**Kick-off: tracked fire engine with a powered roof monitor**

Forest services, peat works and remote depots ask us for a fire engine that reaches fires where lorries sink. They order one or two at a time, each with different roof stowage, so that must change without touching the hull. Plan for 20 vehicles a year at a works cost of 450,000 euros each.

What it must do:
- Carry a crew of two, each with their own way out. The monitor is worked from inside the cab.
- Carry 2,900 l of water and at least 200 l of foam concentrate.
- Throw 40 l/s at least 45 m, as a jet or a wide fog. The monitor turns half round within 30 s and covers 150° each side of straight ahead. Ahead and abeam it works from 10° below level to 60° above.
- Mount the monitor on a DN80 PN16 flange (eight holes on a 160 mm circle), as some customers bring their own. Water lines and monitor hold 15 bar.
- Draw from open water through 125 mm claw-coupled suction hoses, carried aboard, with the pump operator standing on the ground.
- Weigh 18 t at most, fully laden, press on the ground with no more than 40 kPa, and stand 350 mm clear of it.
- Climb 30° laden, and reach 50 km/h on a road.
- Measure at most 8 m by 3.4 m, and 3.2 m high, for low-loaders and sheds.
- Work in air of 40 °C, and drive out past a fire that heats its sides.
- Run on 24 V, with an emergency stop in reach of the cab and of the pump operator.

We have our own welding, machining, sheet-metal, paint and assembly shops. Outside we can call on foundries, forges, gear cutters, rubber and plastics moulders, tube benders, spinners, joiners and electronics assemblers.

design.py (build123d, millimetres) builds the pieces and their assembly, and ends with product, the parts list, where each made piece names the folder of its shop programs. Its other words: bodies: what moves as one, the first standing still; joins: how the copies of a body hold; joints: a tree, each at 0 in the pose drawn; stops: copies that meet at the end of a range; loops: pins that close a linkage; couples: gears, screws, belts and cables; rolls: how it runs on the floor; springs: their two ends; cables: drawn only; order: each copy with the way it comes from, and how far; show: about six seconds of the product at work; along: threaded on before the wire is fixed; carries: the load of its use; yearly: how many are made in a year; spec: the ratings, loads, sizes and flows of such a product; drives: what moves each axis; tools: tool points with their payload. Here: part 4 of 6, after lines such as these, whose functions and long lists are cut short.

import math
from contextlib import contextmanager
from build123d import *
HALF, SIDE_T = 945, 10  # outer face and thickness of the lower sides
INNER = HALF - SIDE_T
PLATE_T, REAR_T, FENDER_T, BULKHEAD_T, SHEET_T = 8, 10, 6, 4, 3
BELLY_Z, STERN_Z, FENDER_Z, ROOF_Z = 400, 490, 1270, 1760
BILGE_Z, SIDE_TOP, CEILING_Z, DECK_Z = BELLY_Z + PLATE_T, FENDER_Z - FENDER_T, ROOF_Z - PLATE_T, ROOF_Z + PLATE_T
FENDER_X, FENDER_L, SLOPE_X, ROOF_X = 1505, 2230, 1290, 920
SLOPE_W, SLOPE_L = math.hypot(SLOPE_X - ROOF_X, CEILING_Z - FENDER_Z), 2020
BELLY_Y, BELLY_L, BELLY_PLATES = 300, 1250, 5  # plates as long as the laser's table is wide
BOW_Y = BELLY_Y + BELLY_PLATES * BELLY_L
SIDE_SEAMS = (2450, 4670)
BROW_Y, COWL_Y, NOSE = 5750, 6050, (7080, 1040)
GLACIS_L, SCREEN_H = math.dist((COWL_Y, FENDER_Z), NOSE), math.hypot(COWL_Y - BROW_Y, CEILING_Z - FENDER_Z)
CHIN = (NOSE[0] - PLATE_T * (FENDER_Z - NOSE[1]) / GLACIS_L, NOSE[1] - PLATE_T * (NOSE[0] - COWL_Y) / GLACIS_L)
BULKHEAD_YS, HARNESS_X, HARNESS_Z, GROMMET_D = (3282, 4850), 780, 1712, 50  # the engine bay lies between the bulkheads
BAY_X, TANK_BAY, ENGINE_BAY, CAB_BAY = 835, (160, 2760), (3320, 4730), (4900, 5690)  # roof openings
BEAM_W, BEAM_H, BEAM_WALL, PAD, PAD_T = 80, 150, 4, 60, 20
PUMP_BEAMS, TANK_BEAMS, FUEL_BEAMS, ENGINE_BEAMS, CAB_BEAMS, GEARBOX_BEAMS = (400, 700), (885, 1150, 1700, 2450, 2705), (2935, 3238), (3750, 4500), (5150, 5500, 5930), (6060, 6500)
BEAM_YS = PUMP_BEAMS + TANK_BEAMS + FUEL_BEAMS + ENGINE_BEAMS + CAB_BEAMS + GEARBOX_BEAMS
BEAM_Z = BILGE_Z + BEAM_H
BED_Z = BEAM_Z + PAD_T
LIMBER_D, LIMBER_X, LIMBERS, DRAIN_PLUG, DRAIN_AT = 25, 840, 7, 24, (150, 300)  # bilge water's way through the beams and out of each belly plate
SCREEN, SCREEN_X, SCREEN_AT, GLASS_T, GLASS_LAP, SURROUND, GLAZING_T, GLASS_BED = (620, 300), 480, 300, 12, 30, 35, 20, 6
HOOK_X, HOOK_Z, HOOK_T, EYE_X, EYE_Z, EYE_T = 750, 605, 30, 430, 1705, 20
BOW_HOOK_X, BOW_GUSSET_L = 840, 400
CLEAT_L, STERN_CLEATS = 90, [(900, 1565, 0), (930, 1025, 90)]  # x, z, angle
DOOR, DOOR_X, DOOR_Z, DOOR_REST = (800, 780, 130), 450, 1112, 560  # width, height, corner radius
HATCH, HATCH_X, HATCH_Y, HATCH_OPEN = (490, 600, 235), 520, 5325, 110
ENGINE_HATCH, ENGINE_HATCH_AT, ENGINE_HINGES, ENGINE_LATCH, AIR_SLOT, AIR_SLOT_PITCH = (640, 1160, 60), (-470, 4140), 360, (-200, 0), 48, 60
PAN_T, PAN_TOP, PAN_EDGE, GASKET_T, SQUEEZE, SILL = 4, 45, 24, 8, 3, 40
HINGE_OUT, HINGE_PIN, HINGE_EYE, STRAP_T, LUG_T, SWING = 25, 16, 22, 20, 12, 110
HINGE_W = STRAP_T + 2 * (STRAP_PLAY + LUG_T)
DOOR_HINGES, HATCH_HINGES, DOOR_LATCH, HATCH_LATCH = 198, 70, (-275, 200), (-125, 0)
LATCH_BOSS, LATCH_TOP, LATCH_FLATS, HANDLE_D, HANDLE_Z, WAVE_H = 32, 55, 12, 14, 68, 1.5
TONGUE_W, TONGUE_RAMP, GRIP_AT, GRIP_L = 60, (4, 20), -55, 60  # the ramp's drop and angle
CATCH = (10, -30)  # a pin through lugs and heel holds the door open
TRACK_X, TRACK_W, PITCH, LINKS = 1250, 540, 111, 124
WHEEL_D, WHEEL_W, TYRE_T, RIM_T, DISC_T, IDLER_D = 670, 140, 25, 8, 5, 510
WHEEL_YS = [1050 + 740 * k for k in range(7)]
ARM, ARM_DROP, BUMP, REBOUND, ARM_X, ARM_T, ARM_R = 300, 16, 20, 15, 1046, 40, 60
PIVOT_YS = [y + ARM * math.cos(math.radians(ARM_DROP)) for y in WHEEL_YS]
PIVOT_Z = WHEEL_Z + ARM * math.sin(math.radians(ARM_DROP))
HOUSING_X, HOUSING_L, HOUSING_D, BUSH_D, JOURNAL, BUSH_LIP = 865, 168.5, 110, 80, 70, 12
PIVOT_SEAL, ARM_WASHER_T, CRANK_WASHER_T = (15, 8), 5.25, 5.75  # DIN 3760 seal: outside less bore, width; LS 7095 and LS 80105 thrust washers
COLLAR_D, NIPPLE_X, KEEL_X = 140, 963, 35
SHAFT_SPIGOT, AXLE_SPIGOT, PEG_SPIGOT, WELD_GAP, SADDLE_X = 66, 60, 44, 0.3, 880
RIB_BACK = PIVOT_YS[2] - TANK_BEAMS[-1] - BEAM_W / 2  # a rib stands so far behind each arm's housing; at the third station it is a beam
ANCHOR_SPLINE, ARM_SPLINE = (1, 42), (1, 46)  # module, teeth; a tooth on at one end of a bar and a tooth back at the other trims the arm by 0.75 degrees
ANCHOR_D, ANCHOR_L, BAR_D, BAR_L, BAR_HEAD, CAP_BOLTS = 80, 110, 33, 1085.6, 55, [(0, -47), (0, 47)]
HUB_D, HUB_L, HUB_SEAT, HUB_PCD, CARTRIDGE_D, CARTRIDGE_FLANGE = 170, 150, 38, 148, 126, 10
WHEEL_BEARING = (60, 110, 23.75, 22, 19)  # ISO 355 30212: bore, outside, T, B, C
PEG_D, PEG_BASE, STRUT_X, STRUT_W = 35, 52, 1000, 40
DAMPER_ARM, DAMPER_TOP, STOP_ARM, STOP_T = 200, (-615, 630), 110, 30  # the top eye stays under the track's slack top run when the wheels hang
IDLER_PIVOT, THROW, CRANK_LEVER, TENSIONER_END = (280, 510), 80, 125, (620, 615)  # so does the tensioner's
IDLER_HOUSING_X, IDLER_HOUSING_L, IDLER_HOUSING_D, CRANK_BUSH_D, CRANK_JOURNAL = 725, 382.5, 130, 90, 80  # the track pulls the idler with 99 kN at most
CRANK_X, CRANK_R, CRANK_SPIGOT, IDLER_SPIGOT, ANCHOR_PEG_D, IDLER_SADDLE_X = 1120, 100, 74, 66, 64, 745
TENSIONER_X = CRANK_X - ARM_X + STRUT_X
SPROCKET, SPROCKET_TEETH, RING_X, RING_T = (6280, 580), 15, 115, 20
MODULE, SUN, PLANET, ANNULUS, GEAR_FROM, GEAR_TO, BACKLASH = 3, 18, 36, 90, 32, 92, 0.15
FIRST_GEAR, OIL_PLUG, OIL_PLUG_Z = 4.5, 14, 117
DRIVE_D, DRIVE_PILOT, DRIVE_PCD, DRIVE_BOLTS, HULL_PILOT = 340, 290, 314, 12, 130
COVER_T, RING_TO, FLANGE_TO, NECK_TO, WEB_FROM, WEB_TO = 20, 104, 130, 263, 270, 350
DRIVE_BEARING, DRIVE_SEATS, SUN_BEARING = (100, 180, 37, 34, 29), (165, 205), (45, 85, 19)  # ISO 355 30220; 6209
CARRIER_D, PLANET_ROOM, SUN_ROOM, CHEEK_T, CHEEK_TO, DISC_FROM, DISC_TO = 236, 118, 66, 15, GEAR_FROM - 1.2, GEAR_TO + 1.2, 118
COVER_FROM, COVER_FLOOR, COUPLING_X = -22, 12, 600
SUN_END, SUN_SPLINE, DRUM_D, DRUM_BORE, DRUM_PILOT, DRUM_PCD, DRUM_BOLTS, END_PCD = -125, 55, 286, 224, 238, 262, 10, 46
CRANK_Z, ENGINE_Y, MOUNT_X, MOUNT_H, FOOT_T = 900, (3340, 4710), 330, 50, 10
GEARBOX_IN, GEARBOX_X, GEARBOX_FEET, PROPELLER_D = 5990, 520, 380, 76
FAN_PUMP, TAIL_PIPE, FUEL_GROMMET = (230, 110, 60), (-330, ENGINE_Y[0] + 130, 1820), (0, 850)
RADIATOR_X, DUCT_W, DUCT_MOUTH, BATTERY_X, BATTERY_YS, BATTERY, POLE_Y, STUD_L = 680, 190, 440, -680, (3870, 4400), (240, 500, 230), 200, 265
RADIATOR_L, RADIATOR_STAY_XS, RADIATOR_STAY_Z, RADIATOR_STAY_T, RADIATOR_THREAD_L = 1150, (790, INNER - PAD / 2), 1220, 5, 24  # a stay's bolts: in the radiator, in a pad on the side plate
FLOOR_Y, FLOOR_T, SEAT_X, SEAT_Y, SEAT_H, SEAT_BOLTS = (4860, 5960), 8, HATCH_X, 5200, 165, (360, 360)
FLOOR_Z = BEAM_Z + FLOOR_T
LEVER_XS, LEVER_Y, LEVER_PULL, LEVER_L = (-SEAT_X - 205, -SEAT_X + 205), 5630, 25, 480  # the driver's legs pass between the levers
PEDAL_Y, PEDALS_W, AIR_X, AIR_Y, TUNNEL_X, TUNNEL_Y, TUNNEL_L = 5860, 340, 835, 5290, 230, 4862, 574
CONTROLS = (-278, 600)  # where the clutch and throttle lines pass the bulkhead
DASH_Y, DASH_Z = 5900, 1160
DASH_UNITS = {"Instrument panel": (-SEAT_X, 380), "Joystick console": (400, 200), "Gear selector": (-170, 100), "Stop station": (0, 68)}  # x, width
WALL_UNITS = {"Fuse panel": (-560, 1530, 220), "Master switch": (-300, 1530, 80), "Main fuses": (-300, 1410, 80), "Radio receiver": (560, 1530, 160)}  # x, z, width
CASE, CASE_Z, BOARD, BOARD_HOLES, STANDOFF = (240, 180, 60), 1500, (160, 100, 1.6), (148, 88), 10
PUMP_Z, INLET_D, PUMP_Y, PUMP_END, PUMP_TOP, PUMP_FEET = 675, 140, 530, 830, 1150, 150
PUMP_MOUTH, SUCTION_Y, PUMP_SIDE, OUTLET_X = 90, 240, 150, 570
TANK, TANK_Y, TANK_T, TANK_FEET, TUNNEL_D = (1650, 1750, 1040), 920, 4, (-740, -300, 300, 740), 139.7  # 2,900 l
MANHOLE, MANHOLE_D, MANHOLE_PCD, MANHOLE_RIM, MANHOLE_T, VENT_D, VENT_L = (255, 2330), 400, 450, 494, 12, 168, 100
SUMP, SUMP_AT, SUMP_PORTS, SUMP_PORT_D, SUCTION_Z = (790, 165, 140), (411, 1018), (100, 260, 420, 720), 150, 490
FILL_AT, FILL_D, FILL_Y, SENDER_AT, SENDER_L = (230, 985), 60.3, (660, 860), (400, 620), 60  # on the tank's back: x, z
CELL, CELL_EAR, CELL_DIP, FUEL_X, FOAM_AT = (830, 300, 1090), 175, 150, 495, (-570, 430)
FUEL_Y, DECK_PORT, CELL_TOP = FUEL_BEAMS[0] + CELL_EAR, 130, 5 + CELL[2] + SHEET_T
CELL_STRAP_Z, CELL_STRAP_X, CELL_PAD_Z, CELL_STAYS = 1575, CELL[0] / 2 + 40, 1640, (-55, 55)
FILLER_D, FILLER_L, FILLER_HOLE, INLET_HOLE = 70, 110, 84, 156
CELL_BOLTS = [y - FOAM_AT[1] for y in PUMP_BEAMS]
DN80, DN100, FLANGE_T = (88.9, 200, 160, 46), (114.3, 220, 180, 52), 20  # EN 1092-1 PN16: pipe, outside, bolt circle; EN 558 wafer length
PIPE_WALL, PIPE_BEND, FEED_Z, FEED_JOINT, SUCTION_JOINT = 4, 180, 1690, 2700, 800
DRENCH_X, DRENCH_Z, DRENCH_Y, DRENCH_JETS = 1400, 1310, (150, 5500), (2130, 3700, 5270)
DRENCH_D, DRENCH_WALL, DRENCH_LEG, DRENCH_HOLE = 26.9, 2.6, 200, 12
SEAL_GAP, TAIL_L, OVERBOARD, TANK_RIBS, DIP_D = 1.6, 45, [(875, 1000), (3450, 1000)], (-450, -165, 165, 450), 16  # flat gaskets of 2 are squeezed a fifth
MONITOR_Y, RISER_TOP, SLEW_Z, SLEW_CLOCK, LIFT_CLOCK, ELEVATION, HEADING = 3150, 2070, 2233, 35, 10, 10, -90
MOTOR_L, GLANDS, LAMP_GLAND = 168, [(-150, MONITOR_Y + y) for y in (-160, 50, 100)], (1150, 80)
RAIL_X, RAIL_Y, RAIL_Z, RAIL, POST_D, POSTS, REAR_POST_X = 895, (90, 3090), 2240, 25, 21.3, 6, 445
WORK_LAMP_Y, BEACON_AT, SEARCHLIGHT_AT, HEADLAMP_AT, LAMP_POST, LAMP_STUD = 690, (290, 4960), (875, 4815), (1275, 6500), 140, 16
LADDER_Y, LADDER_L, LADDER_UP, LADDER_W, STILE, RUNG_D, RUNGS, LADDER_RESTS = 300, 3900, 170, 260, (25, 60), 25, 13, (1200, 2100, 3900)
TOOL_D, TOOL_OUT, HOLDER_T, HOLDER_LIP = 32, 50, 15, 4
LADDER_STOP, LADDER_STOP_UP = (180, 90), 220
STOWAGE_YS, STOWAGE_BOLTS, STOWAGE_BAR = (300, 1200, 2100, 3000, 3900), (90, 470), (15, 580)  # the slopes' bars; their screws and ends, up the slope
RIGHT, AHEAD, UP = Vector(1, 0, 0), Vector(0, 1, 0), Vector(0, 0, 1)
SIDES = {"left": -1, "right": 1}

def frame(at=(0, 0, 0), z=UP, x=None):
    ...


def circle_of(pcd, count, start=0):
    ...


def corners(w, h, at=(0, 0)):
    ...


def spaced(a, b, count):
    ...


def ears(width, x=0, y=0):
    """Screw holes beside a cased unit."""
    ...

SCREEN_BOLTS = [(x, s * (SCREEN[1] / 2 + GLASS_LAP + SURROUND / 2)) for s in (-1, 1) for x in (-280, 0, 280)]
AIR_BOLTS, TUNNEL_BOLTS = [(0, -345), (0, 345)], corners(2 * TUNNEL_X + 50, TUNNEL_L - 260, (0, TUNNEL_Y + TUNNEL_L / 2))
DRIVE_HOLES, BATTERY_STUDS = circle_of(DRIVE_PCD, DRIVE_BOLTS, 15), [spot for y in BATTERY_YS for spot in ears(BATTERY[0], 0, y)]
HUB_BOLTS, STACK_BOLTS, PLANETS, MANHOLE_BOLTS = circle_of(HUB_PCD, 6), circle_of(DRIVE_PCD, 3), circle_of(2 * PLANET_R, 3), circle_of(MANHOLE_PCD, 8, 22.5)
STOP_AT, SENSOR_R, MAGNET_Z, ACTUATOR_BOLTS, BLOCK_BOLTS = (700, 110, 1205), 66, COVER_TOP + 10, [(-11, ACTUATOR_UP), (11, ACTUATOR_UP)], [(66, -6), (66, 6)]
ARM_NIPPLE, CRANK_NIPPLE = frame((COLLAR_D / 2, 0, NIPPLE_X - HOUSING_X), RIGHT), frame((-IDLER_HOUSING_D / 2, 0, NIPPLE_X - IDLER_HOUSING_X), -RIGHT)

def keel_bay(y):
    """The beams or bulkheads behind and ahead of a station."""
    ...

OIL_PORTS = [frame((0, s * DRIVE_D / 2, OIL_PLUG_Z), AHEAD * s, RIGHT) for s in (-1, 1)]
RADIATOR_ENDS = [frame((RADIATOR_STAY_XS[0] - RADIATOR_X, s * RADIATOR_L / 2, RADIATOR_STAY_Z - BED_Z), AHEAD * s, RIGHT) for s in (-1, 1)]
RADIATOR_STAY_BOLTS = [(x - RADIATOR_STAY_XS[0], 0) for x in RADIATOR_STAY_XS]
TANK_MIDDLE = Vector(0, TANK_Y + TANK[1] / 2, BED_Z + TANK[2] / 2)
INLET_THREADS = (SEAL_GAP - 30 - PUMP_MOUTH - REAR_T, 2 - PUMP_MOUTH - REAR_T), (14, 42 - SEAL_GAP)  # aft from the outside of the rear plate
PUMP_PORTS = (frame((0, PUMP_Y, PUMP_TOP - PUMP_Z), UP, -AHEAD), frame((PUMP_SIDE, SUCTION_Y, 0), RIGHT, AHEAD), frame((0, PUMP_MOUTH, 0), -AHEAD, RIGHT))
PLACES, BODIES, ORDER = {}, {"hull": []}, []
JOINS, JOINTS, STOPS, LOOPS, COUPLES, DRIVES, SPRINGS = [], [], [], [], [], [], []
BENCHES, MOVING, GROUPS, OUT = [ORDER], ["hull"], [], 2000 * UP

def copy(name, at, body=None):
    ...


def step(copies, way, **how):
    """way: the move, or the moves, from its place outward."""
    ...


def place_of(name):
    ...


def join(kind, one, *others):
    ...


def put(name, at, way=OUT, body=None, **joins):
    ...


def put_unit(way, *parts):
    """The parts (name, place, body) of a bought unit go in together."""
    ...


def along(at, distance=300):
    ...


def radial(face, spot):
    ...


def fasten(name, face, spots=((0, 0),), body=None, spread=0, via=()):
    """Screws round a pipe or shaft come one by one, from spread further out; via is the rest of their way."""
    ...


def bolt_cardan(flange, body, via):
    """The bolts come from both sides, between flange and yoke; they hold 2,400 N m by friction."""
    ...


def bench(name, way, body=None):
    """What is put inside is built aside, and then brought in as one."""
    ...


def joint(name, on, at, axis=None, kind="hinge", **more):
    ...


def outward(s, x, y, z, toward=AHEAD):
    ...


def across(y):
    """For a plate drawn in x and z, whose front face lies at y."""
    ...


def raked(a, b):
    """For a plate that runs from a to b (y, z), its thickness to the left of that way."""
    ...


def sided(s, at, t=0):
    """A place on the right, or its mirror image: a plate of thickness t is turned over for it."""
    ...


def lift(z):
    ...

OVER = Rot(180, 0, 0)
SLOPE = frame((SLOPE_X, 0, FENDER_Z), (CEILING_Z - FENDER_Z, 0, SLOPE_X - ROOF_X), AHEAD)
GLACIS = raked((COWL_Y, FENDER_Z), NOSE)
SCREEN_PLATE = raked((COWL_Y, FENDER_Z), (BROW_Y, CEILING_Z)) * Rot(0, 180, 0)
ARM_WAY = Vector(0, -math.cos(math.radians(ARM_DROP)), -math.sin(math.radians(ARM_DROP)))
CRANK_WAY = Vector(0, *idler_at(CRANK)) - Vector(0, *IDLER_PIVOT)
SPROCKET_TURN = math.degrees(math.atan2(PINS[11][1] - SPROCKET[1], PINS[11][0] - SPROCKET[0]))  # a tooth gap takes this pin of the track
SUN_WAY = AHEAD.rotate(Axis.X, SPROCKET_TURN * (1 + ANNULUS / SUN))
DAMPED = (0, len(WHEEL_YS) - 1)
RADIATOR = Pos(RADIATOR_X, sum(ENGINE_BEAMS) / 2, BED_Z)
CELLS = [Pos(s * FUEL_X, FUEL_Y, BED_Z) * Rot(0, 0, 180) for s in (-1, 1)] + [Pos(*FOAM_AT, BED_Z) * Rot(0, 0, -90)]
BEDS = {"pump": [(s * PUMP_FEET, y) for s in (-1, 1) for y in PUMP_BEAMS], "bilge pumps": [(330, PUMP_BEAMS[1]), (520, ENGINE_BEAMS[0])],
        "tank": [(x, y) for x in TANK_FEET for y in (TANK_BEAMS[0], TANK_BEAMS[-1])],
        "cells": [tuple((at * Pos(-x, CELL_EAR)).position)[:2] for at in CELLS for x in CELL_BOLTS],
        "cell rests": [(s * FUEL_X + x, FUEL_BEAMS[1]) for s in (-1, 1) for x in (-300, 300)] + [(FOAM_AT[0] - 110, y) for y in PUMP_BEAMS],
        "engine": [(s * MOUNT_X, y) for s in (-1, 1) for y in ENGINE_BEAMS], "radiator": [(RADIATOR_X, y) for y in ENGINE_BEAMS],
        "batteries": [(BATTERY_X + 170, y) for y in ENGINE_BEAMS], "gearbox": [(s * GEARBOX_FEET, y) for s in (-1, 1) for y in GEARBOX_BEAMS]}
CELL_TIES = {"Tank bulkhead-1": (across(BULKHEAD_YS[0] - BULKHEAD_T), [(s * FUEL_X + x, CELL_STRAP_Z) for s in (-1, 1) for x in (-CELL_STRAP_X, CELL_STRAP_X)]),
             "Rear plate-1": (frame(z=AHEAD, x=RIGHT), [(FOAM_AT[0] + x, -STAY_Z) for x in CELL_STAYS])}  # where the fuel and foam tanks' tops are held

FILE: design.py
TOOLS = [("Pike pole", -1, 700, 530, (1200, 2100)), ("Crowbar", -1, 1050, 410, (1200, 2100)), ("Crowbar", 1, 150, 530, (300, 1200)), ("Crowbar", 1, 150, 410, (300, 1200)),
         ("Pike pole", 1, 2500, 410, (3000, 3900)), ("Pike pole", 1, 2500, 530, (3000, 3900))]  # side, y, up the slope, its bars
LADDER = SLOPE * Pos(0, LADDER_UP, PLATE_T)
HOLDERS, CRADLES = [], []


def side_plate(s, y):
    return f"{('Rear', 'Middle', 'Front')[sum(y > seam for seam in SIDE_SEAMS)]} side plate-{1 + (s > 0)}"


def slope_plate(s, y):
    return f"{('Rear', 'Middle', 'Front')[int(y // SLOPE_L)]} slope plate-{1 + (s > 0)}"


def fender(s, y):
    return (f"End fender-{2 + s}", f"Middle fender-{1 + (s > 0)}", f"End fender-{3 + s}")[int(y // FENDER_L)]


def door_place(s):
    return frame((s * DOOR_X, -REAR_T, DOOR_Z), -AHEAD, RIGHT * s)


def hatch_place(s):
    return frame((s * HATCH_X, HATCH_Y, ROOF_Z + REAR_T), UP, AHEAD)


def lamp_gland(s):
    return SCREEN_PLATE * Pos(-s * LAMP_GLAND[0], LAMP_GLAND[1], PLATE_T)


def hinge_places(at, size, apart):
    """z along the pin, y out of the hull."""
    return [at * frame((size[0] / 2 + HINGE_OUT, y, PAN_TOP), -AHEAD, RIGHT) for y in (-apart, apart)]


LUGS = (-HINGE_W / 2, HINGE_W / 2 - LUG_T)  # along a hinge's pin
LEVERS = [frame((x, LEVER_Y, FLOOR_Z + PAN_TOP), RIGHT, AHEAD) for x in LEVER_XS]


def weld_lugs(hinge, plate):
    for z in LUGS:
        put("Hinge lug", hinge * lift(z), Plane(hinge).y_dir * 100, weld=plate)


def pin_hinge(hinge):
    at = (hinge * OVER if along(hinge).Z > 1 else hinge) * lift(LUGS[0])
    pin = put("Hinge pin", at, along(at, -55))
    put("Pin clip", at * lift(HINGE_W + 0.45), along(at, 20), snap=pin)


def pin_catch(name, at):
    put("Catch pin", at, along(at, 60), f"{name} catch")
    joint(f"{name} catch", "hull", at, kind="slide", range=[0, 60], loose=True)

def weld_tub():
    """Belly, sides and all that is welded inside them."""
    belly = []
    for k in range(BELLY_PLATES):
        belly.append(put("Belly plate", Pos(0, BELLY_Y + k * BELLY_L, BELLY_Z), weld=belly[-1:]))
    under = lambda y: belly[int((y - BELLY_Y) // BELLY_L)]
    stern = put("Stern plate", raked((BELLY_Y, BILGE_Z), (0, STERN_Z + PLATE_T)), weld=belly[0])
    bow = put("Bow plate", raked(CHIN, (BOW_Y, BILGE_Z)), weld=belly[-1])
    for s in SIDES.values():
        at, way = sided(s, frame((INNER, 0, 0), RIGHT, AHEAD), SIDE_T), RIGHT * (300 * s)
        rear = put("Rear side plate", at, way, weld=[stern, *belly[:2]])
        middle = put("Middle side plate", at, way, weld=[rear, *belly[1:4]])
        put("Front side plate", at, way, weld=[middle, bow, *belly[3:]])
    put("Rear plate", across(0), -300 * AHEAD, weld=[stern, side_plate(-1, 0), side_plate(1, 0)])
    saddles = {}
    for s in SIDES.values():
        way = RIGHT * (300 * s)
        for y in PIVOT_YS:
            saddles[s, y] = put("Housing saddle", sided(s, outward(1, SADDLE_X, y, PIVOT_Z), SIDE_T), weld=under(y))
            put("Arm housing", outward(s, HOUSING_X, y, PIVOT_Z), way, weld=[side_plate(s, y), saddles[s, y]])
            at = outward(1, HALF, y, PIVOT_Z, ARM_WAY) * Rot(0, 0, -BUMP) * frame((STOP_ARM - STOP_T / 2, -ARM_R, 0), RIGHT, UP)
            put("Bump stop", sided(s, at, STOP_T), way, weld=side_plate(s, y))
        for y in (PIVOT_YS[k] for k in DAMPED):
            put("Hull peg", outward(s, HALF, y + DAMPER_TOP[0], DAMPER_TOP[1]), way, weld=side_plate(s, y))
    beams = {y: put("Cross beam", frame((WELD_GAP / 2 - INNER, y, BILGE_Z + BEAM_H / 2), RIGHT, AHEAD), weld=[under(y), side_plate(-1, y), side_plate(1, y)]) for y in BEAM_YS}
    for s in SIDES.values():
        saddle = put("Idler saddle", sided(s, frame((IDLER_SADDLE_X, 0, 0), RIGHT, AHEAD), SIDE_T), weld=["Rear plate-1", stern, belly[0], *(beams[y] for y in PUMP_BEAMS)])
        for name, x, spot in (("Crank housing", IDLER_HOUSING_X, IDLER_PIVOT), ("Tensioner peg", HALF, TENSIONER_END)):
            put(name, outward(s, x, *spot), RIGHT * (300 * s), weld=[side_plate(s, 0), saddle])
    members = {y + BEAM_W / 2: beam for y, beam in beams.items()}
    for name, y in zip(("Tank bulkhead", "Cab bulkhead"), BULKHEAD_YS):
        members[y] = put(name, across(y), weld=[under(y), side_plate(-1, y), side_plate(1, y)])
    for count, y in zip(("First", "Second", "Third", "Fourth", "Fifth", "Sixth", "Seventh"), PIVOT_YS):
        seams = [under(y), *(members[front] for _, front in keel_bay(y))]
        plates = [put(f"{count} keel plate", sided(s, frame((KEEL_X, 0, 0), RIGHT, AHEAD), PLATE_T), weld=seams) for s in SIDES.values()]
        put("Bar anchor", outward(1, 0, y, PIVOT_Z, ARM_WAY), [200 * RIGHT, OUT], weld=plates)
        for s, plate in zip(SIDES.values(), plates):
            if count == "Third":
                join("weld", saddles[s, y], beams[TANK_BEAMS[-1]])
            else:
                put("Housing rib", sided(s, across(y - RIB_BACK), PLATE_T), weld=[under(y), side_plate(s, y), plate, saddles[s, y]])
    for x, y in sum(BEDS.values(), []):
        put("Bed pad", Pos(x, y, BEAM_Z), weld=beams[round(y)])
    for wall, (face, spots) in CELL_TIES.items():
        for spot in spots:
            put("Bed pad", face * Pos(*spot), along(face, 100), weld=wall)
    for end in RADIATOR_ENDS:
        at = RADIATOR * end * Pos(*RADIATOR_STAY_BOLTS[1], -PAD_T)
        put("Bed pad", at, weld=side_plate(1, at.position.Y))
    floor = put("Cab floor", lift(BEAM_Z), weld=[beams[y] for y in CAB_BEAMS])
    for hinge in LEVERS:
        weld_lugs(hinge, floor)
    put("Dash", frame((0, DASH_Y, DASH_Z), RIGHT, AHEAD), weld=[side_plate(-1, DASH_Y), side_plate(1, DASH_Y)])
    put("Stop bracket", across(STOP_AT[1] + PLATE_T), weld=side_plate(1, 0))


def weld_top():
    """Fenders, slopes, nose and the fixed roof."""
    gussets = [put("Bow gusset", frame((s * BOW_HOOK_X - PLATE_T / 2, 0, 0), RIGHT, AHEAD), weld="Bow plate-1") for s in SIDES.values()]
    glacis = put("Glacis plate", GLACIS * lift(-PLATE_T), weld=["Bow plate-1", side_plate(-1, BOW_Y), side_plate(1, BOW_Y), *gussets])
    for s in SIDES.values():
        last = "Rear plate-1"
        for k, name in enumerate(("End fender", "Middle fender", "End fender")):
            y = (k + 0.5) * FENDER_L
            last = put(name, Pos(s * (FENDER_X + INNER) / 2, y, SIDE_TOP) * Rot(0, 0, 180 * (k == 2)), RIGHT * (700 * s), weld=[last, side_plate(s, y)])
        last = "Rear plate-1"
        for k, name in enumerate(("Rear slope plate", "Middle slope plate", "Front slope plate")):
            last = put(name, sided(s, SLOPE * Pos(k * SLOPE_L, 0), PLATE_T), weld=[last, fender(s, (k + 0.5) * SLOPE_L)])
    slopes = lambda y: [slope_plate(s, y) for s in SIDES.values()]
    screen = put("Screen plate", SCREEN_PLATE, weld=[glacis, *slopes(BROW_Y), fender(-1, COWL_Y), fender(1, COWL_Y)])
    with bench("roof bridge", OUT):
        bridge = put("Roof bridge", lift(CEILING_Z), weld=["Tank bulkhead-1", *slopes(MONITOR_Y)])
        hanger = put("Riser hanger", lift(FEED_Z) * across(TANK_BAY[1] + 50), -200 * UP, weld=bridge)
        riser = put("Riser", Location(), -500 * UP, weld=hanger)
        for way in (RIGHT, AHEAD, -RIGHT):
            put("Riser gusset", frame((0, MONITOR_Y, ROOF_Z), way.cross(UP), way) * lift(-PLATE_T / 2), way * 200, weld=[riser, bridge])
        put("Feed flange", Pos(0, MONITOR_Y, RISER_TOP - FLANGE_T), weld=riser)
    strips = [put("Roof end strip", lift(CEILING_Z), weld="Rear plate-1"), bridge, put("Cab roof frame", lift(CEILING_Z), weld=["Cab bulkhead-1", *slopes(CAB_BAY[0]), screen])]
    for s in SIDES.values():
        for k, (name, bay) in enumerate((("Tank bay coaming", TANK_BAY), ("Engine bay coaming", ENGINE_BAY))):
            put(name, sided(s, lift(CEILING_Z), PLATE_T), weld=[*strips[k:k + 2], *dict.fromkeys(slope_plate(s, y) for y in bay)])


def weld_post(x, y, roof):
    post = put("Rail post", Pos(x, y, ROOF_Z), weld=roof)
    put("Post socket", Pos(x, y, ROOF_Z), weld=roof)
    return post


def weld_fittings():
    """Rails, hooks, lugs and drench pipes."""
    rails = []
    for s in SIDES.values():
        for name, x, z, t in (("Tow hook", HOOK_X, HOOK_Z, HOOK_T), ("Lifting eye", EYE_X, EYE_Z, EYE_T)):
            put(name, frame((s * x + t / 2, -REAR_T, z), -RIGHT, -AHEAD), -200 * AHEAD, weld="Rear plate-1")
        put("Tow hook", GLACIS * frame((s * BOW_HOOK_X + HOOK_T / 2, GLACIS_L - 120, 0), -RIGHT, UP) * OVER * lift(-HOOK_T), weld="Glacis plate-1")
        put("Door rest", across(-REAR_T) * Pos(s * DOOR_REST, DOOR_Z - DOOR[1] / 2 - 4), -200 * AHEAD, weld="Rear plate-1")
        for hinge in hinge_places(door_place(s), DOOR, DOOR_HINGES):
            weld_lugs(hinge, "Rear plate-1")
        roof = lambda y: "Roof end strip-1" if y < TANK_BAY[0] else "Roof bridge-1" if y > TANK_BAY[1] else f"Tank bay coaming-{1 + (s > 0)}"
        posts = [weld_post(s * RAIL_X, y, roof(y)) for y in spaced(*RAIL_Y, POSTS)]
        rails += [put("Side rail", frame((s * RAIL_X, RAIL_Y[0] - RAIL, RAIL_Z - RAIL / 2), AHEAD), weld=posts), weld_post(s * REAR_POST_X, RAIL_Y[0], roof(0))]
        x, y = s * HEADLAMP_AT[0], HEADLAMP_AT[1]
        post = put("Lamp post", Pos(x, y, FENDER_Z), weld=fender(s, y))
        put("Bed pad", Pos(x, y, FENDER_Z + LAMP_POST), weld=post)
        for ahead in (-70, 90):
            put("Lamp guard", Pos(x, y + ahead, FENDER_Z), weld=fender(s, y))
        for spot in OVERBOARD:
            put("Hose tail", outward(s, HALF, *spot) * OVER, RIGHT * (700 * s), weld=side_plate(s, spot[0]))
        with bench("drench line", RIGHT * (400 * s)):
            pipe = put("Drench pipe", frame((s * DRENCH_X, 0, DRENCH_Z), AHEAD, UP))
            elbow = put("Drench elbow", Pos(s * DRENCH_X, DRENCH_Y[0], DRENCH_Z) * Rot(0, 90 - 90 * s, 0), -50 * AHEAD, weld=pipe)
            put("Hose tail", outward(s, DRENCH_X - DRENCH_LEG, DRENCH_Y[0], DRENCH_Z) * OVER, RIGHT * (-50 * s), weld=elbow)
            put("Drench plug", frame((s * DRENCH_X, DRENCH_Y[1], DRENCH_Z), AHEAD), 50 * AHEAD, weld=pipe)
            for y in DRENCH_JETS:
                put("Drench nozzle", Pos(s * DRENCH_X, y, DRENCH_Z + DRENCH_D / 2), weld=pipe)
                put("Drench foot", Pos(s * DRENCH_X, y, FENDER_Z), -50 * UP, weld=[pipe, fender(s, y)])
    put("Rear rail", frame((RAIL / 2 - RAIL_X, RAIL_Y[0], RAIL_Z - RAIL / 2), RIGHT), weld=rails)
    for x, z, angle in STERN_CLEATS:
        put("Stern cleat", across(-REAR_T) * Pos(x, z, PLATE_T / 2) * Rot(0, 0, angle) * Rot(0, 90, 0), -200 * AHEAD, weld="Rear plate-1")


def fit_stowage_bars():
    """They carry the ladder and the tool holders; a customer's layout changes them, not the hull. Short screws shut the spare holes."""
    for s in SIDES.values():
        for y in STOWAGE_YS:
            ups = [up for _, side, _, up, bars in TOOLS if side == s and y in bars]
            used = s > 0 or len(ups) > 0  # the ladder lies on all bars of the right slope
            if used:
                with bench("stowage bar", along(sided(s, SLOPE))):
                    bar = put("Stowage bar", sided(s, SLOPE * Pos(y, 0, PLATE_T), PAD_T))
                    for up in ups:
                        at = sided(s, SLOPE * frame((y - HOLDER_T / 2, up, PLATE_T + PAD_T), RIGHT, AHEAD), HOLDER_T)
                        HOLDERS.append(put("Tool holder", at, Plane(at).y_dir * 200, weld=bar))
                    if s > 0 and y == LADDER_Y:
                        put("Ladder stop", SLOPE * frame((LADDER_Y - BULKHEAD_T, LADDER_STOP_UP, PLATE_T + PAD_T), RIGHT, AHEAD), along(SLOPE), weld=bar)
            for up in STOWAGE_BOLTS:
                fasten("Bolt M8x35" if used else "Bolt M8x12", sided(s, SLOPE * Pos(y, up, PLATE_T + PAD_T * used)))


def fit_strut(name, pieces, fixed, moved, carrier, **setting):
    """A damper or tensioner between a peg on the hull and one on an arm."""
    a, b = fixed.position, moved.position
    pair = put_unit(along(fixed, -200), (pieces[0], frame(a, b - a, RIGHT), name), (pieces[1], frame(b, a - b, RIGHT), f"{name} rod"))
    face = moved * OVER * lift(STRUT_W / 2 + 0.2)
    put("Peg washer", face, along(face))
    fasten("Bolt M12x20", face * lift(4))
    joint(name, "hull", fixed, RIGHT)
    joint(f"{name} rod", name, frame(a, b - a), kind="slide", **({"holds_by": pair} if setting else {}))
    LOOPS.append({"between": [f"{name} rod", carrier], "at": b, "axis": RIGHT})
    return pair


def fit_wheel(name, carrier, at, idler):
    """The wheel is built on the bench, and runs on two taper roller bearings."""
    out, rim_z = along(at), HUB_L / 2 - 9
    with bench("idler" if idler else "road wheel", out * 2, name):
        hub = put("Idler hub" if idler else "Wheel hub", at)
        discs = [put("Idler disc", side * lift(45), along(side), weld=hub) if idler else put("Wheel disc", side * lift(rim_z - DISC_T) * OVER, along(side), weld=hub) for side in (at, at * OVER)]
        tread = put("Idler rim" if idler else "Wheel rim", at, out, weld=discs)
        if not idler:
            rings = [put("Wear ring", side * lift(WHEEL_W / 2 - SHEET_T) * OVER, along(side), glue=tread) for side in (at, at * OVER)]
            tread = put("Tyre", at, out, glue=[tread, *rings])  # vulcanised onto rim and rings
        cartridge = put("Bearing cartridge", at, out)
        for side in (at, at * OVER):
            cup, _ = put_unit(along(side), ("Wheel bearing cup", side * lift(HUB_SEAT)), ("Wheel bearing cone", side * lift(HUB_SEAT), carrier))
            join("press", cup, cartridge)
        put("Hub seal", at * lift(0.5 - HUB_L / 2), -out, press=cartridge)
    put("Axle nut", at * lift(HUB_SEAT + WHEEL_BEARING[2]), out, carrier)
    cap = at * lift(HUB_L / 2 + CARTRIDGE_FLANGE)
    put("Hub cap", cap, out, name)
    fasten("Bolt M10x40", cap * lift(8), HUB_BOLTS, name)
    joint(name, carrier, at, RIGHT)
    return tread


def fit_station(side, s, k):
    """Road wheel station k, or the idler after the last of them."""
    idler = k == len(WHEEL_YS)
    pivot, way, reach = (IDLER_PIVOT, CRANK_WAY, THROW) if idler else ((PIVOT_YS[k], PIVOT_Z), ARM_WAY, ARM)
    name, wheel = (f"{side} idler crank", f"{side} idler") if idler else (f"{side} arm {k + 1}", f"{side} wheel {k + 1}")
    kind, arm_x, length, nipple, washer_t = ("Crank", CRANK_X, IDLER_HOUSING_L, CRANK_NIPPLE, CRANK_WASHER_T) if idler else ("Arm", ARM_X, HOUSING_L, ARM_NIPPLE, ARM_WASHER_T)
    housing = f"{kind} housing-{1 + (s > 0) if idler else 1 + k + len(WHEEL_YS) * (s > 0)}"
    at, seat, out = outward(s, arm_x, *pivot, way), place_of(housing), RIGHT * (300 * s)
    hub = at * Pos(reach, 0, TRACK_X - arm_x)
    top = outward(s, TENSIONER_X, *TENSIONER_END) if idler else outward(s, STRUT_X, pivot[0] + DAMPER_TOP[0], DAMPER_TOP[1])
    inside = [out / -3, 300 * UP, AHEAD * (-150 if k in (2, 6) else 50), OUT]  # through a roof opening
    bushes = [put(f"{kind} bush", seat, inside, press=housing), put(f"{kind} bush", seat * lift(length) * OVER, out, press=housing)]
    for bush in bushes:
        put(f"{kind} seal", place_of(bush) * lift(0.5 - BUSH_LIP), along(place_of(bush), -60), press=bush)
    put("Grease nipple", seat * nipple, along(seat * nipple, 100))
    with bench("idler crank" if idler else "swing arm", out * 2, name):
        arm = put("Idler crank" if idler else "Swing arm", at)
        shaft = put(f"{kind} shaft", at, -out, weld=arm)
        put("Idler axle" if idler else "Stub axle", hub, out, weld=arm)
        if idler or k in DAMPED:
            lever = at * Pos(-CRANK_LEVER if idler else DAMPER_ARM, 0)
            put("Arm peg", lever * OVER, -out, weld=arm)
            eye = lever * lift(STRUT_X - ARM_X)
            strut = fit_strut(f"{side} tensioner", ("Tensioner sleeve", "Tensioner screw"), top, eye, name, locks=True) if idler else fit_strut(f"{side} damper {k + 1}", ("Damper body", "Damper rod"), top, eye, name)
    put(f"{kind} washer", seat * lift(-BUSH_LIP - washer_t - 0.1), inside, name)
    put(f"{kind} clip", seat * lift(-BUSH_LIP - washer_t - 2.7), out / -5, name, snap=shaft)
    if idler or k in DAMPED:
        put("Peg washer", top * lift(STRUT_W / 2 + 0.2), out)
        fasten("Bolt M12x20", top * lift(STRUT_W / 2 + 4.2))
    if idler:
        joint(name, "hull", at, RIGHT, range=[0, 30], holds_by=strut)
    else:
        bar = put("Torsion bar", outward(s, 0.2, *pivot, way), out * 6, name)
        put("Bar cap", at * lift(ARM_T), out, name)
        fasten("Bolt M8x20", at * lift(ARM_T + 5), CAP_BOLTS, name)
        joint(name, "hull", at, RIGHT, range=[-BUMP, REBOUND])
        tooth = lambda spline, z: (place_of(bar) * Pos(math.prod(spline) / 2, 0, z)).position
        SPRINGS.append({"copy": bar, "from": ["hull", tooth(ANCHOR_SPLINE, BAR_HEAD / 2)], "to": [name, tooth(ARM_SPLINE, BAR_L - BAR_HEAD / 2)]})  # preset after hardening, and wound 15 degrees by the vehicle's weight; drawn straight
        STOPS.append({"joint": name, "at": -BUMP, "between": [arm, f"Bump stop-{1 + k + len(WHEEL_YS) * (s > 0)}"]})
    return wheel, name, hub, idler


def fit_final_drive(side, s):
    """A 6 : 1 planetary stage: a gear coupling leads from the gearbox to the sun, the carrier turns the sprocket."""
    at, name, sun_body = outward(s, HALF, *SPROCKET), f"{side} sprocket", f"{side} sun"
    out, turned = along(at), at * Rot(0, 0, s * SPROCKET_TURN)
    put("Gear coupling", outward(s, COUPLING_X, *SPROCKET, SUN_WAY), out * 2, sun_body)  # through the side plate's pilot hole
    with bench("final drive", out * 3):
        cover = put("Drive cover", at)
        put("Sun seal", at * lift(COVER_FROM + 1), -out, press=cover)
        seat = at * lift(COVER_FLOOR - SUN_BEARING[2])
        outer, inner = put_unit(out, ("Sun bearing outer ring", seat), ("Sun bearing inner ring", seat, sun_body))
        join("press", outer, cover)
        sun = put("Sun shaft", outward(s, HALF, *SPROCKET, SUN_WAY), out * 2, sun_body, press=inner)
        ring = put("Ring gear", at * Rot(0, 0, 360 / DRIVE_BOLTS), out)
        with bench("output stage", out):
            housing = put("Drive housing", at)
            for port in OIL_PORTS:
                put("Oil plug", at * port * lift(-1), along(at * port, 50))
            bearing = lambda seat: join("press", put_unit(along(seat), ("Drive bearing cup", seat), ("Drive bearing cone", seat, name))[0], housing)
            bearing(at * lift(DRIVE_SEATS[0]) * OVER)
            put("Cone spacer", at, out, name)
            bearing(at * lift(DRIVE_SEATS[1]))
            put("Drive seal", at * lift(NECK_TO - 0.5) * OVER, out, press=housing)
            with bench("planet carrier", -out, name):
                carrier = put("Planet carrier", turned)
                cheek = put("Carrier cheek", turned * lift(CHEEK_TO - CHEEK_T), -out, weld=carrier)
                for k, spot in enumerate(PLANETS, 1):
                    inward = radial(turned, spot) * 200
                    step([copy("Planet washer", turned * Pos(*spot, z)) for z in (CHEEK_TO, DISC_FROM - 1)], inward)
                    with bench("planet", inward, f"{side} planet {k}"):
                        planet = put("Planet gear", turned * Pos(*spot) * Rot(0, 0, (180 - s * SPROCKET_TURN * ANNULUS) / PLANET))
                        put("Planet bearing", turned * Pos(*spot, GEAR_FROM), out, press=planet)
                    pin = put("Planet pin", turned * Pos(*spot), -out, press=[carrier, cheek])
                    put("Planet clip", turned * Pos(*spot, DISC_TO + 0.05), out, snap=pin)
                    joint(f"{side} planet {k}", name, turned * Pos(*spot, GEAR_FROM), RIGHT)
                    COUPLES.append({"follows": f"{side} planet {k}", "drive": name, "ratio": -ANNULUS / PLANET, "between": [planet, ring], "planet": True})
            put("Seal sleeve", at, out, name)
        fasten("Bolt M10x120", at * lift(FLANGE_TO), STACK_BOLTS)  # they keep the drive shut when it is off the hull
    for x, y in DRIVE_HOLES:
        aside = [AHEAD * math.copysign(45, x)] * (abs(x) < HULL_PILOT / 2)  # round the coupling
        fasten("Bolt M12x140", at * lift(-SIDE_T) * OVER, [(x, y)], via=[*aside, 400 * UP, -out, 100 * AHEAD, OUT])
    with bench("sprocket", out * 2, name):
        put("Sprocket hub", turned, out, weld=put("Sprocket drum", turned))
        for face in (turned * lift(TRACK_X - HALF - RING_X) * OVER, turned * lift(TRACK_X - HALF + RING_X)):
            teeth = put("Sprocket ring", face, along(face))
            fasten("Bolt M12x40", face * lift(RING_T), circle_of(DRUM_PCD, DRUM_BOLTS))
    put("Sprocket end plate", turned * lift(WEB_TO), out, name)
    fasten("Bolt M16x40", turned * lift(WEB_TO + 15), circle_of(END_PCD, 3), name)
    joint(name, "hull", at, RIGHT)
    joint(sun_body, "hull", at, RIGHT)
    COUPLES.append({"follows": sun_body, "drive": name, "ratio": 1 + ANNULUS / SUN, "between": [sun, planet], "planet": True})
    DRIVES.append({"joint": name, "by": ["Gearbox-1", f"Gearbox output-{1 + (s > 0)}"], "rated": 6500, "peak": 13000, "speed": 3540, "brake": True})  # the engine drives the gearbox: 1,080 N m x 4.5 x 6 at 90 %, shared by both sides
    return teeth


def fit_bilge_pump(spot):
    put("Bilge pump", Pos(*spot, BED_Z) * Rot(0, 0, -90))
    fasten("Bolt M12x25", Pos(*spot, BED_Z + FOOT_T), via=[OUT])


def fit_power_plant():
    parts = put_unit([160 * UP, 200 * AHEAD, OUT], ("Gearbox", Pos(0, *SPROCKET)), ("Gearbox input", frame((0, GEARBOX_IN, CRANK_Z), -AHEAD, RIGHT), "engine"),
                     *[("Gearbox output", outward(s, GEARBOX_X, *SPROCKET, SUN_WAY), f"{side} sun") for side, s in SIDES.items()])
    fasten("Bolt M12x25", lift(BED_Z + FOOT_T), BEDS["gearbox"], via=[300 * UP, 150 * AHEAD, OUT])
    rings = {side: fit_final_drive(side, s) for side, s in SIDES.items()}
    clutch, take_off = frame((0, ENGINE_Y[1], CRANK_Z), AHEAD, RIGHT), frame((0, ENGINE_Y[0], PUMP_Z), -AHEAD, RIGHT)
    put("Propeller shaft", clutch, [-1320 * AHEAD, OUT], "engine")
    for x, y in BEDS["engine"]:
        put("Engine mount", Pos(x, y, BED_Z))
    engine = Pos(0, ENGINE_Y[0], CRANK_Z)
    put_unit([-3 * AHEAD, OUT], ("Engine", engine), ("Air cleaner", engine * Pos(0, 780, 520)), ("Silencer", engine * Pos(0, 130, 500)), ("Engine output", clutch, "engine"), ("Take-off output", take_off, "pump"))
    for s in SIDES.values():
        fasten("Bolt M12x25", lift(BED_Z + MOUNT_H + FOOT_T), [(s * MOUNT_X, y) for y in ENGINE_BEAMS], via=[RIGHT * (200 * s), OUT])
    bolt_cardan(clutch, "engine", [500 * UP, -200 * AHEAD, OUT])
    bolt_cardan(place_of(parts[1]), "engine", [-500 * AHEAD, OUT])
    joint("engine", "hull", clutch)
    joint("pump", "hull", take_off, AHEAD)
    COUPLES.append({"follows": "engine", "drive": "left sun", "ratio": FIRST_GEAR, "between": parts[1:3], "unit": True})  # it turns both suns, in six gears, through the steering sets
    DRIVES.append({"joint": "pump", "by": ["Engine-1", "Take-off output-1"], "rated": 300, "peak": 800, "speed": 16200})
    fit_bilge_pump(BEDS["bilge pumps"][1])
    put("Radiator", RADIATOR)
    for x, y in BEDS["radiator"]:
        fasten("Bolt M12x25", Pos(x, y, BED_Z + FOOT_T), via=[(ENGINE_Y[0] + 150 - y) * AHEAD, OUT])
    for end, via in zip(RADIATOR_ENDS, ([-200 * RIGHT, OUT], [-700 * RIGHT, -100 * AHEAD, OUT])):
        at = RADIATOR * end
        put("Radiator stay", at, [along(at, 10), *via])
        fasten("Bolt M12x25", at * lift(RADIATOR_STAY_T), RADIATOR_STAY_BOLTS, via=via)
    with bench("battery tray", OUT):
        tray = put("Battery tray", Pos(BATTERY_X, 0, BED_Z))
        for y in BATTERY_YS:
            put("Battery frame", Pos(BATTERY_X, y, BED_Z + FOOT_T), weld=tray)
    fasten("Bolt M12x25", lift(BED_Z + FOOT_T), BEDS["batteries"])
    for y in BATTERY_YS:
        at = Pos(BATTERY_X, y, BED_Z + FOOT_T)
        put("Battery", at)
        step([copy("Battery stud", at * Pos(*spot, STUD_L - FOOT_T)) for spot in ears(BATTERY[0])], OUT)
        put("Battery clamp", at * lift(BATTERY[2]))
        step([copy("Nut M8", at * Pos(*spot, BATTERY[2] + FOOT_T)) for spot in ears(BATTERY[0])], OUT)
    put("Battery fuse", Pos(BATTERY_X, BATTERY_YS[1] + POLE_Y, BED_Z + FOOT_T + BATTERY[2]), clamp="Battery-2")
    return rings


def fit_cells():
    """Two fuel tanks behind the firewall and the foam tank: each is bolted at its foot and held at its top."""
    (bulkhead, strap_bolts), (stern, stay_bolts) = CELL_TIES.values()
    put("Cradle pad", bulkhead * Pos(0, CELL_PAD_Z), [-30 * AHEAD, -200 * UP, -700 * AHEAD, OUT], glue="Tank bulkhead-1")
    for at, s in zip(CELLS, (-1, 1, 0)):
        way, neck = [-650 * AHEAD, RIGHT * (-150 * s), OUT], at * lift(CELL_TOP)
        with bench("fuel or foam tank", [10 * UP, *way] if s else [200 * AHEAD, OUT]):
            bottom = put("Cell bottom", at)
            shells = [put("Cell shell", at * lift(5), weld=bottom)]
            shells.append(put("Cell shell", at * lift(5) * Rot(0, 0, 180), weld=[bottom, *shells]))
            put("Cell web", at * frame((-SHEET_T / 2, 0, CELL[2] / 2), RIGHT, AHEAD), weld=shells)
            top = put("Cell top" if s else "Foam cell top", at * lift(5 + CELL[2]), weld=shells)
            put("Dip tube" if s else "Foam dip tube", at, weld=top)
            put("Filler neck", neck, weld=top)
            if not s:
                put("Filler cap", neck * lift(40))
                for spot in stay_bolts:
                    put("Tank foot", stern * Pos(*spot, PAD_T), weld=top)
        if s:
            put("Cell strap", Pos(s * FUEL_X, FUEL_Y, CELL_STRAP_Z), way)
            fasten("Bolt M12x20", bulkhead * lift(PAD_T + SHEET_T), [spot for spot in strap_bolts if spot[0] * s > 0], via=way)
            put("O-ring 57x3", neck * lift(20))
            put("Filler grommet", Pos(s * FUEL_X, FUEL_Y, CEILING_Z), snap="Roof bridge-1")
            put("Filler pipe", neck * lift(18))
            put("Filler cap", neck * lift(18 + FILLER_L))
        else:
            fasten("Bolt M12x25", stern * lift(PAD_T + FOOT_T), stay_bolts, via=[200 * AHEAD, OUT])
        fasten("Bolt M12x20", at * lift(5), [(-x, CELL_EAR) for x in CELL_BOLTS], via=[200 * UP, AHEAD * (-300 if s else 100), OUT])


def fit_water_tank():
    middle = frame(TANK_MIDDLE, AHEAD, -RIGHT)
    back, sump = across(TANK_Y), frame((*SUMP_AT, BED_Z), RIGHT, AHEAD)
    for y in TANK_BEAMS[1:-1]:
        CRADLES.append(put("Cradle pad", Pos(0, y, BEAM_Z), glue=f"Cross beam-{len(PUMP_BEAMS) + TANK_BEAMS.index(y) + 1}"))
    with bench("water tank", OUT):
        low = put("Tank shell", middle * OVER)
        shells = [low, put("Sump shell", middle * Rot(0, 0, 180), weld=low)]
        walls = [put("Tank baffle", middle * lift(z), weld=shells) for z in (-TANK[1] / 6, TANK[1] / 6)]
        shells.append(put("Manhole shell", middle * Rot(0, 180, 0), weld=[shells[1], *walls]))
        shells.append(put("Tank shell", middle, weld=[low, shells[2], *walls]))
        for name, y, way in (("Tank back", TANK_Y + TANK_T, -AHEAD), ("Tank front", TANK_Y + TANK[1], AHEAD)):
            with bench("tank end", way * 200):
                walls.append(put(name, lift(TANK_MIDDLE.Z) * across(y), weld=shells))
                for x in TANK_RIBS:
                    rib = frame((x, y - TANK_T * (way.Y > 0), TANK_MIDDLE.Z), RIGHT, -way)
                    put("Tank rib", rib * lift(-TANK_T / 2), way * -100, weld=walls[-1])
        put("Shaft tunnel", frame((0, TANK_Y - 10, PUMP_Z), AHEAD), -2000 * AHEAD, weld=walls[2:])
        outlet = put("Tank outlet", frame((OUTLET_X, SUCTION_JOINT + 2, PUMP_Z), AHEAD, UP), -200 * AHEAD, weld=walls[2])
        put("Suction leg", frame((OUTLET_X, SUMP_AT[1], SUCTION_Z), UP, AHEAD), -300 * UP, weld=[outlet, shells[1]])
        trough = put("Sump trough", sump, -300 * UP, weld=shells[1])
        for z in (-SUMP[0] / 2 - TANK_T, SUMP[0] / 2):
            put("Sump end", sump * lift(z), -300 * UP, weld=[trough, shells[1]])
        put("Fill stub", frame((FILL_AT[0], FILL_Y[1], FILL_AT[1]), AHEAD), -200 * AHEAD, weld=walls[2])
        put("Sender boss", back * Pos(*SENDER_AT), -200 * AHEAD, weld=walls[2])
        for x, y in BEDS["tank"]:
            put("Tank foot", Pos(x, y, BED_Z) * Rot(0, 0, 180 * (y > TANK_Y)), -100 * UP, weld=walls[2 + (y > TANK_Y)])
        put("Manhole ring", Pos(*MANHOLE, DECK_Z - MANHOLE_T), weld=put("Manhole tower", Pos(*MANHOLE, BED_Z + TANK[2]), weld=shells[2]))
        put("Level sender", back * Pos(*SENDER_AT, FOOT_T), -200 * AHEAD)
    fasten("Bolt M12x25", lift(BED_Z + FOOT_T), BEDS["tank"])


def fit_water_system():
    """Sump or inlet, pump, monitor valve, riser. A hydrant fills the tank through the tank valve; from open water the pump fills it through its fill valve."""
    drive = frame((0, PUMP_END, PUMP_Z), AHEAD, RIGHT)
    put("Pump shaft", drive, -3600 * AHEAD, "pump")  # through the inlet's hole and the tank's tunnel
    put_unit([-3 * AHEAD, 200 * UP, 78 * AHEAD, OUT], ("Fire pump", lift(PUMP_Z)), ("Pump rotor", drive, "pump"))
    for s in SIDES.values():
        fasten("Bolt M12x25", lift(BED_Z + FOOT_T), [(s * PUMP_FEET, y) for y in PUMP_BEAMS], via=[RIGHT * (100 * s), OUT])
    fit_bilge_pump(BEDS["bilge pumps"][0])
    bolt_cardan(drive, "pump", [OUT])
    bolt_cardan(place_of("Take-off output-1"), "pump", [42 * AHEAD, OUT])
    for wall, y, z in zip(("Tank bulkhead-1", "Cab bulkhead-1"), BULKHEAD_YS, (PUMP_Z, CRANK_Z)):
        for s in SIDES.values():
            put("Shaft apron", frame((0, y, z), AHEAD, RIGHT * s), [RIGHT * (130 * s), 55 * AHEAD, OUT], glue=wall)
    put("Grommet", across(BULKHEAD_YS[0]) * Pos(*FUEL_GROMMET), 60 * AHEAD, snap="Tank bulkhead-1")
    step([copy("Drain plug", at * Pos(*DRAIN_AT) * OVER) for at in PLACES["Belly plate"]], -100 * UP)
    lines = (("Suction", "Tank valve", PUMP_PORTS[1], DN100, (OUTLET_X, SUCTION_JOINT, PUMP_Z), "Tank outlet-1"), ("Feed", "Monitor valve", PUMP_PORTS[0], DN80, (0, FEED_JOINT, FEED_Z), "Riser-1"))
    for line, valve, port, size, meeting, other in lines:
        port = lift(PUMP_Z) * port
        coupling = put(f"{line} coupling", frame(meeting, AHEAD, RIGHT), [-100 * AHEAD, OUT], clamp=other)
        with bench(f"{line.lower()} line", [-46 * AHEAD, *[-60 * RIGHT] * (size == DN80), 200 * UP]):
            pipe = put(f"{line} pipe", Location(), clamp=coupling)
            put(f"{line} flange", port * lift(size[3]), along(port, -100), weld=pipe)
        put(valve, port, Plane(port).y_dir * 200)
        fasten("Bolt M16x90", port * lift(size[3] + FLANGE_T), circle_of(size[2], 8, 22.5), spread=110, via=[OUT] if size == DN80 else [400 * UP, -700 * AHEAD])
    inlet = frame((0, -REAR_T, PUMP_Z), -AHEAD, RIGHT)
    put("Inlet grommet", inlet * lift(-REAR_T), along(inlet), snap="Rear plate-1")
    put("Inlet gasket", inlet * lift(INLET_THREADS[0][0] - SEAL_GAP), along(inlet))
    put("Inlet pipe", inlet, along(inlet))
    put("Inlet gasket", inlet * lift(INLET_THREADS[1][1]), along(inlet))
    put("Inlet cap", inlet * lift(10), along(inlet))

def fit_cab():
    floor, wall, dash = lift(FLOOR_Z), frame((0, BULKHEAD_YS[1], 0), AHEAD, -RIGHT), lift(DASH_Z) * across(DASH_Y)
    for y, via in ((TUNNEL_L, [-400 * AHEAD, OUT]), (0, [100 * UP, 60 * AHEAD, OUT])):
        put("Shaft guard", frame((0, TUNNEL_Y + y, FLOOR_Z), AHEAD, -RIGHT), via)
        fasten("Bolt M8x12", floor * Pos(0, y, SHEET_T), TUNNEL_BOLTS, via=via)
    put("Pedal unit", floor * Pos(-SEAT_X, PEDAL_Y), [80 * UP, -300 * AHEAD, OUT])
    fasten("Screw M6x12", floor * lift(6), ears(PEDALS_W, -SEAT_X, PEDAL_Y), via=[80 * UP, -300 * AHEAD, OUT])
    for name, (x, width) in DASH_UNITS.items():
        put(name, dash * Pos(x, 0), [-300 * AHEAD, OUT])
        fasten("Screw M4x10", dash * lift(6), ears(width, x), via=[-300 * AHEAD, OUT])
    for name, (x, z, width) in WALL_UNITS.items():
        put(name, wall * Pos(-x, z), [100 * AHEAD, OUT])
        fasten("Screw M4x10", wall * lift(6), ears(width, -x, z), via=[100 * AHEAD, OUT])
    stop = frame(STOP_AT, -AHEAD, RIGHT)
    put("Stop station", stop, along(stop))
    fasten("Screw M4x12", stop * lift(6), ears(DASH_UNITS["Stop station"][1]), via=[along(stop)])
    put("Grommet", across(BULKHEAD_YS[1]) * Pos(*CONTROLS), -60 * AHEAD, snap="Cab bulkhead-1")
    case = wall * Pos(0, CASE_Z)
    with bench("monitor driver", [100 * AHEAD, OUT]):
        put("Driver base", case)
        for spot in corners(*BOARD_HOLES):
            put("Standoff", case * Pos(*spot, SHEET_T), along(case))
        put("Driver board", case * lift(SHEET_T + STANDOFF), along(case))
        fasten("Screw M3x6", case * lift(SHEET_T + STANDOFF + BOARD[2]), corners(*BOARD_HOLES))
    put("Driver cover", case * lift(SHEET_T) * Rot(90, 0, 0), [100 * AHEAD, OUT])
    fasten("Screw M4x10", case * lift(SHEET_T + 2), ears(CASE[0]), via=[100 * AHEAD, OUT])
    for (side, s), hinge in zip(SIDES.items(), LEVERS):
        way = [80 * UP, RIGHT * (-100 * s), OUT]
        put("Air reservoir", floor * Pos(s * AIR_X, AIR_Y), way)
        fasten("Bolt M8x20", floor * Pos(s * AIR_X, AIR_Y, FOOT_T), AIR_BOLTS, via=way)
        with bench("steering lever", OUT, f"{side} lever"):
            foot = put("Lever foot", hinge * lift(-STRAP_T / 2))
            stem = Pos(hinge.position) * lift(110)
            put("Lever grip", stem * lift(LEVER_L), press=put("Steering lever", stem, weld=foot))
        pin_hinge(hinge)
        joint(f"{side} lever", "hull", hinge, range=[0, LEVER_PULL], holds_by="hand")
        put("Seat", floor * Pos(s * SEAT_X, SEAT_Y))
        for x, y in corners(*SEAT_BOLTS):
            fasten("Bolt M8x20", floor * Pos(s * SEAT_X, SEAT_Y, FOOT_T), [(x, y)], via=[AHEAD * math.copysign(115, y), 800 * UP, 60 * AHEAD, OUT])
        for y, bulkhead in zip(BULKHEAD_YS, ("Tank bulkhead-1", "Cab bulkhead-1")):
            put("Grommet", across(y) * Pos(s * HARNESS_X, HARNESS_Z), -60 * AHEAD, snap=bulkhead)
        at = SCREEN_PLATE * Pos(s * SCREEN_X, SCREEN_AT, PLATE_T)
        put("Screen surround", at, along(at))
        step([copy("Screen spacer", at * Pos(*spot)) for spot in SCREEN_BOLTS], along(at))
        bed = put("Screen gasket", at, along(at), glue="Screen plate-1")
        glass = put("Windscreen", at * lift((GLAZING_T - GLASS_T) / 2), along(at), glue=bed)
        put("Screen gasket", at * lift(GLAZING_T - GLASS_BED), along(at), glue=glass)
        put("Screen frame", at * lift(GLAZING_T), along(at))
        fasten("Bolt M8x35", at * lift(GLAZING_T + FENDER_T), SCREEN_BOLTS)


def hang(name, piece, gasket, shut, plate, size, apart, latch, via, opened=0):
    """A door or hatch with its gasket, hinges and latch; via is the way out from its inner side."""
    hinges = hinge_places(shut, size, apart)
    swing = hinges[0] * Rot(0, 0, -opened) * hinges[0].inverse()
    at = swing * shut
    out, spindle, upright = along(at), at * Pos(*latch), math.copysign(1, latch[1])
    put(gasket, shut, along(shut), glue=plate)
    with bench(name, along(shut), name):
        flat = size == ENGINE_HATCH
        pan = put(piece, at * lift((GASKET_T - SQUEEZE) * flat))
        straps = [put("Cranked strap" if flat else "Hinge strap", swing * hinge * lift(-STRAP_T / 2), out, weld=pan) for hinge in hinges]
        boss = put("Latch boss", spindle, out, weld=pan)
        if size == DOOR:
            port = at * Pos(10, 130 * upright, PAN_TOP) * Rot(0, 0, 5 * upright)
            put("Door stud", port * Pos(-125, 0, PLATE_T), out, weld=put("Port cover", port, out, weld=pan))
            put("Door stud", at * Pos(-355, -245 * upright, PAN_TOP), out, weld=pan)
            put("Drip strip", at * frame((170, 290 * upright, PAN_TOP + 5), RIGHT), out, weld=pan)
        washer = put("Wave washer", spindle * lift(LATCH_TOP), out)
        with bench("latch handle", out, f"{name} latch"):
            handle = spindle * lift(HANDLE_Z) * Rot(90 + 90 * upright, 0, 0)
            put("Latch handle", handle, Plane(handle).x_dir * -50, weld=put("Latch spindle", spindle))
    for hinge in hinges:
        pin_hinge(hinge)
    tongue = spindle * lift(-REAR_T - PLATE_T)
    with bench("latch tongue", [along(at, -24), *via], f"{name} latch"):
        put("Inside grip", tongue * Pos(GRIP_AT, 0), -out, weld=put("Latch tongue", tongue))
    put("Latch washer", tongue * lift(-2), [along(at, -24), *via], f"{name} latch")
    fasten("Bolt M8x16", tongue * lift(-2) * OVER, body=f"{name} latch", via=via)
    joint(name, "hull", hinges[0], along(hinges[0], -1), range=[-opened, SWING - opened], after={f"{name} latch": 180}, holds_by="hand")  # its latch keeps it shut, its catch pin open
    joint(f"{name} latch", name, spindle, holds_by=[washer, boss])
    STOPS.append({"joint": name, "at": SWING - opened, "between": [straps[0], plate]})
    outer = math.copysign(1, Plane(shut).y_dir.dot(shut.position))  # the pin is drawn upward or outward
    pin_catch(name, shut * frame((size[0] / 2 + HINGE_OUT + CATCH[0], outer * (apart - LUGS[0]), PAN_TOP + CATCH[1]), AHEAD * outer, RIGHT))
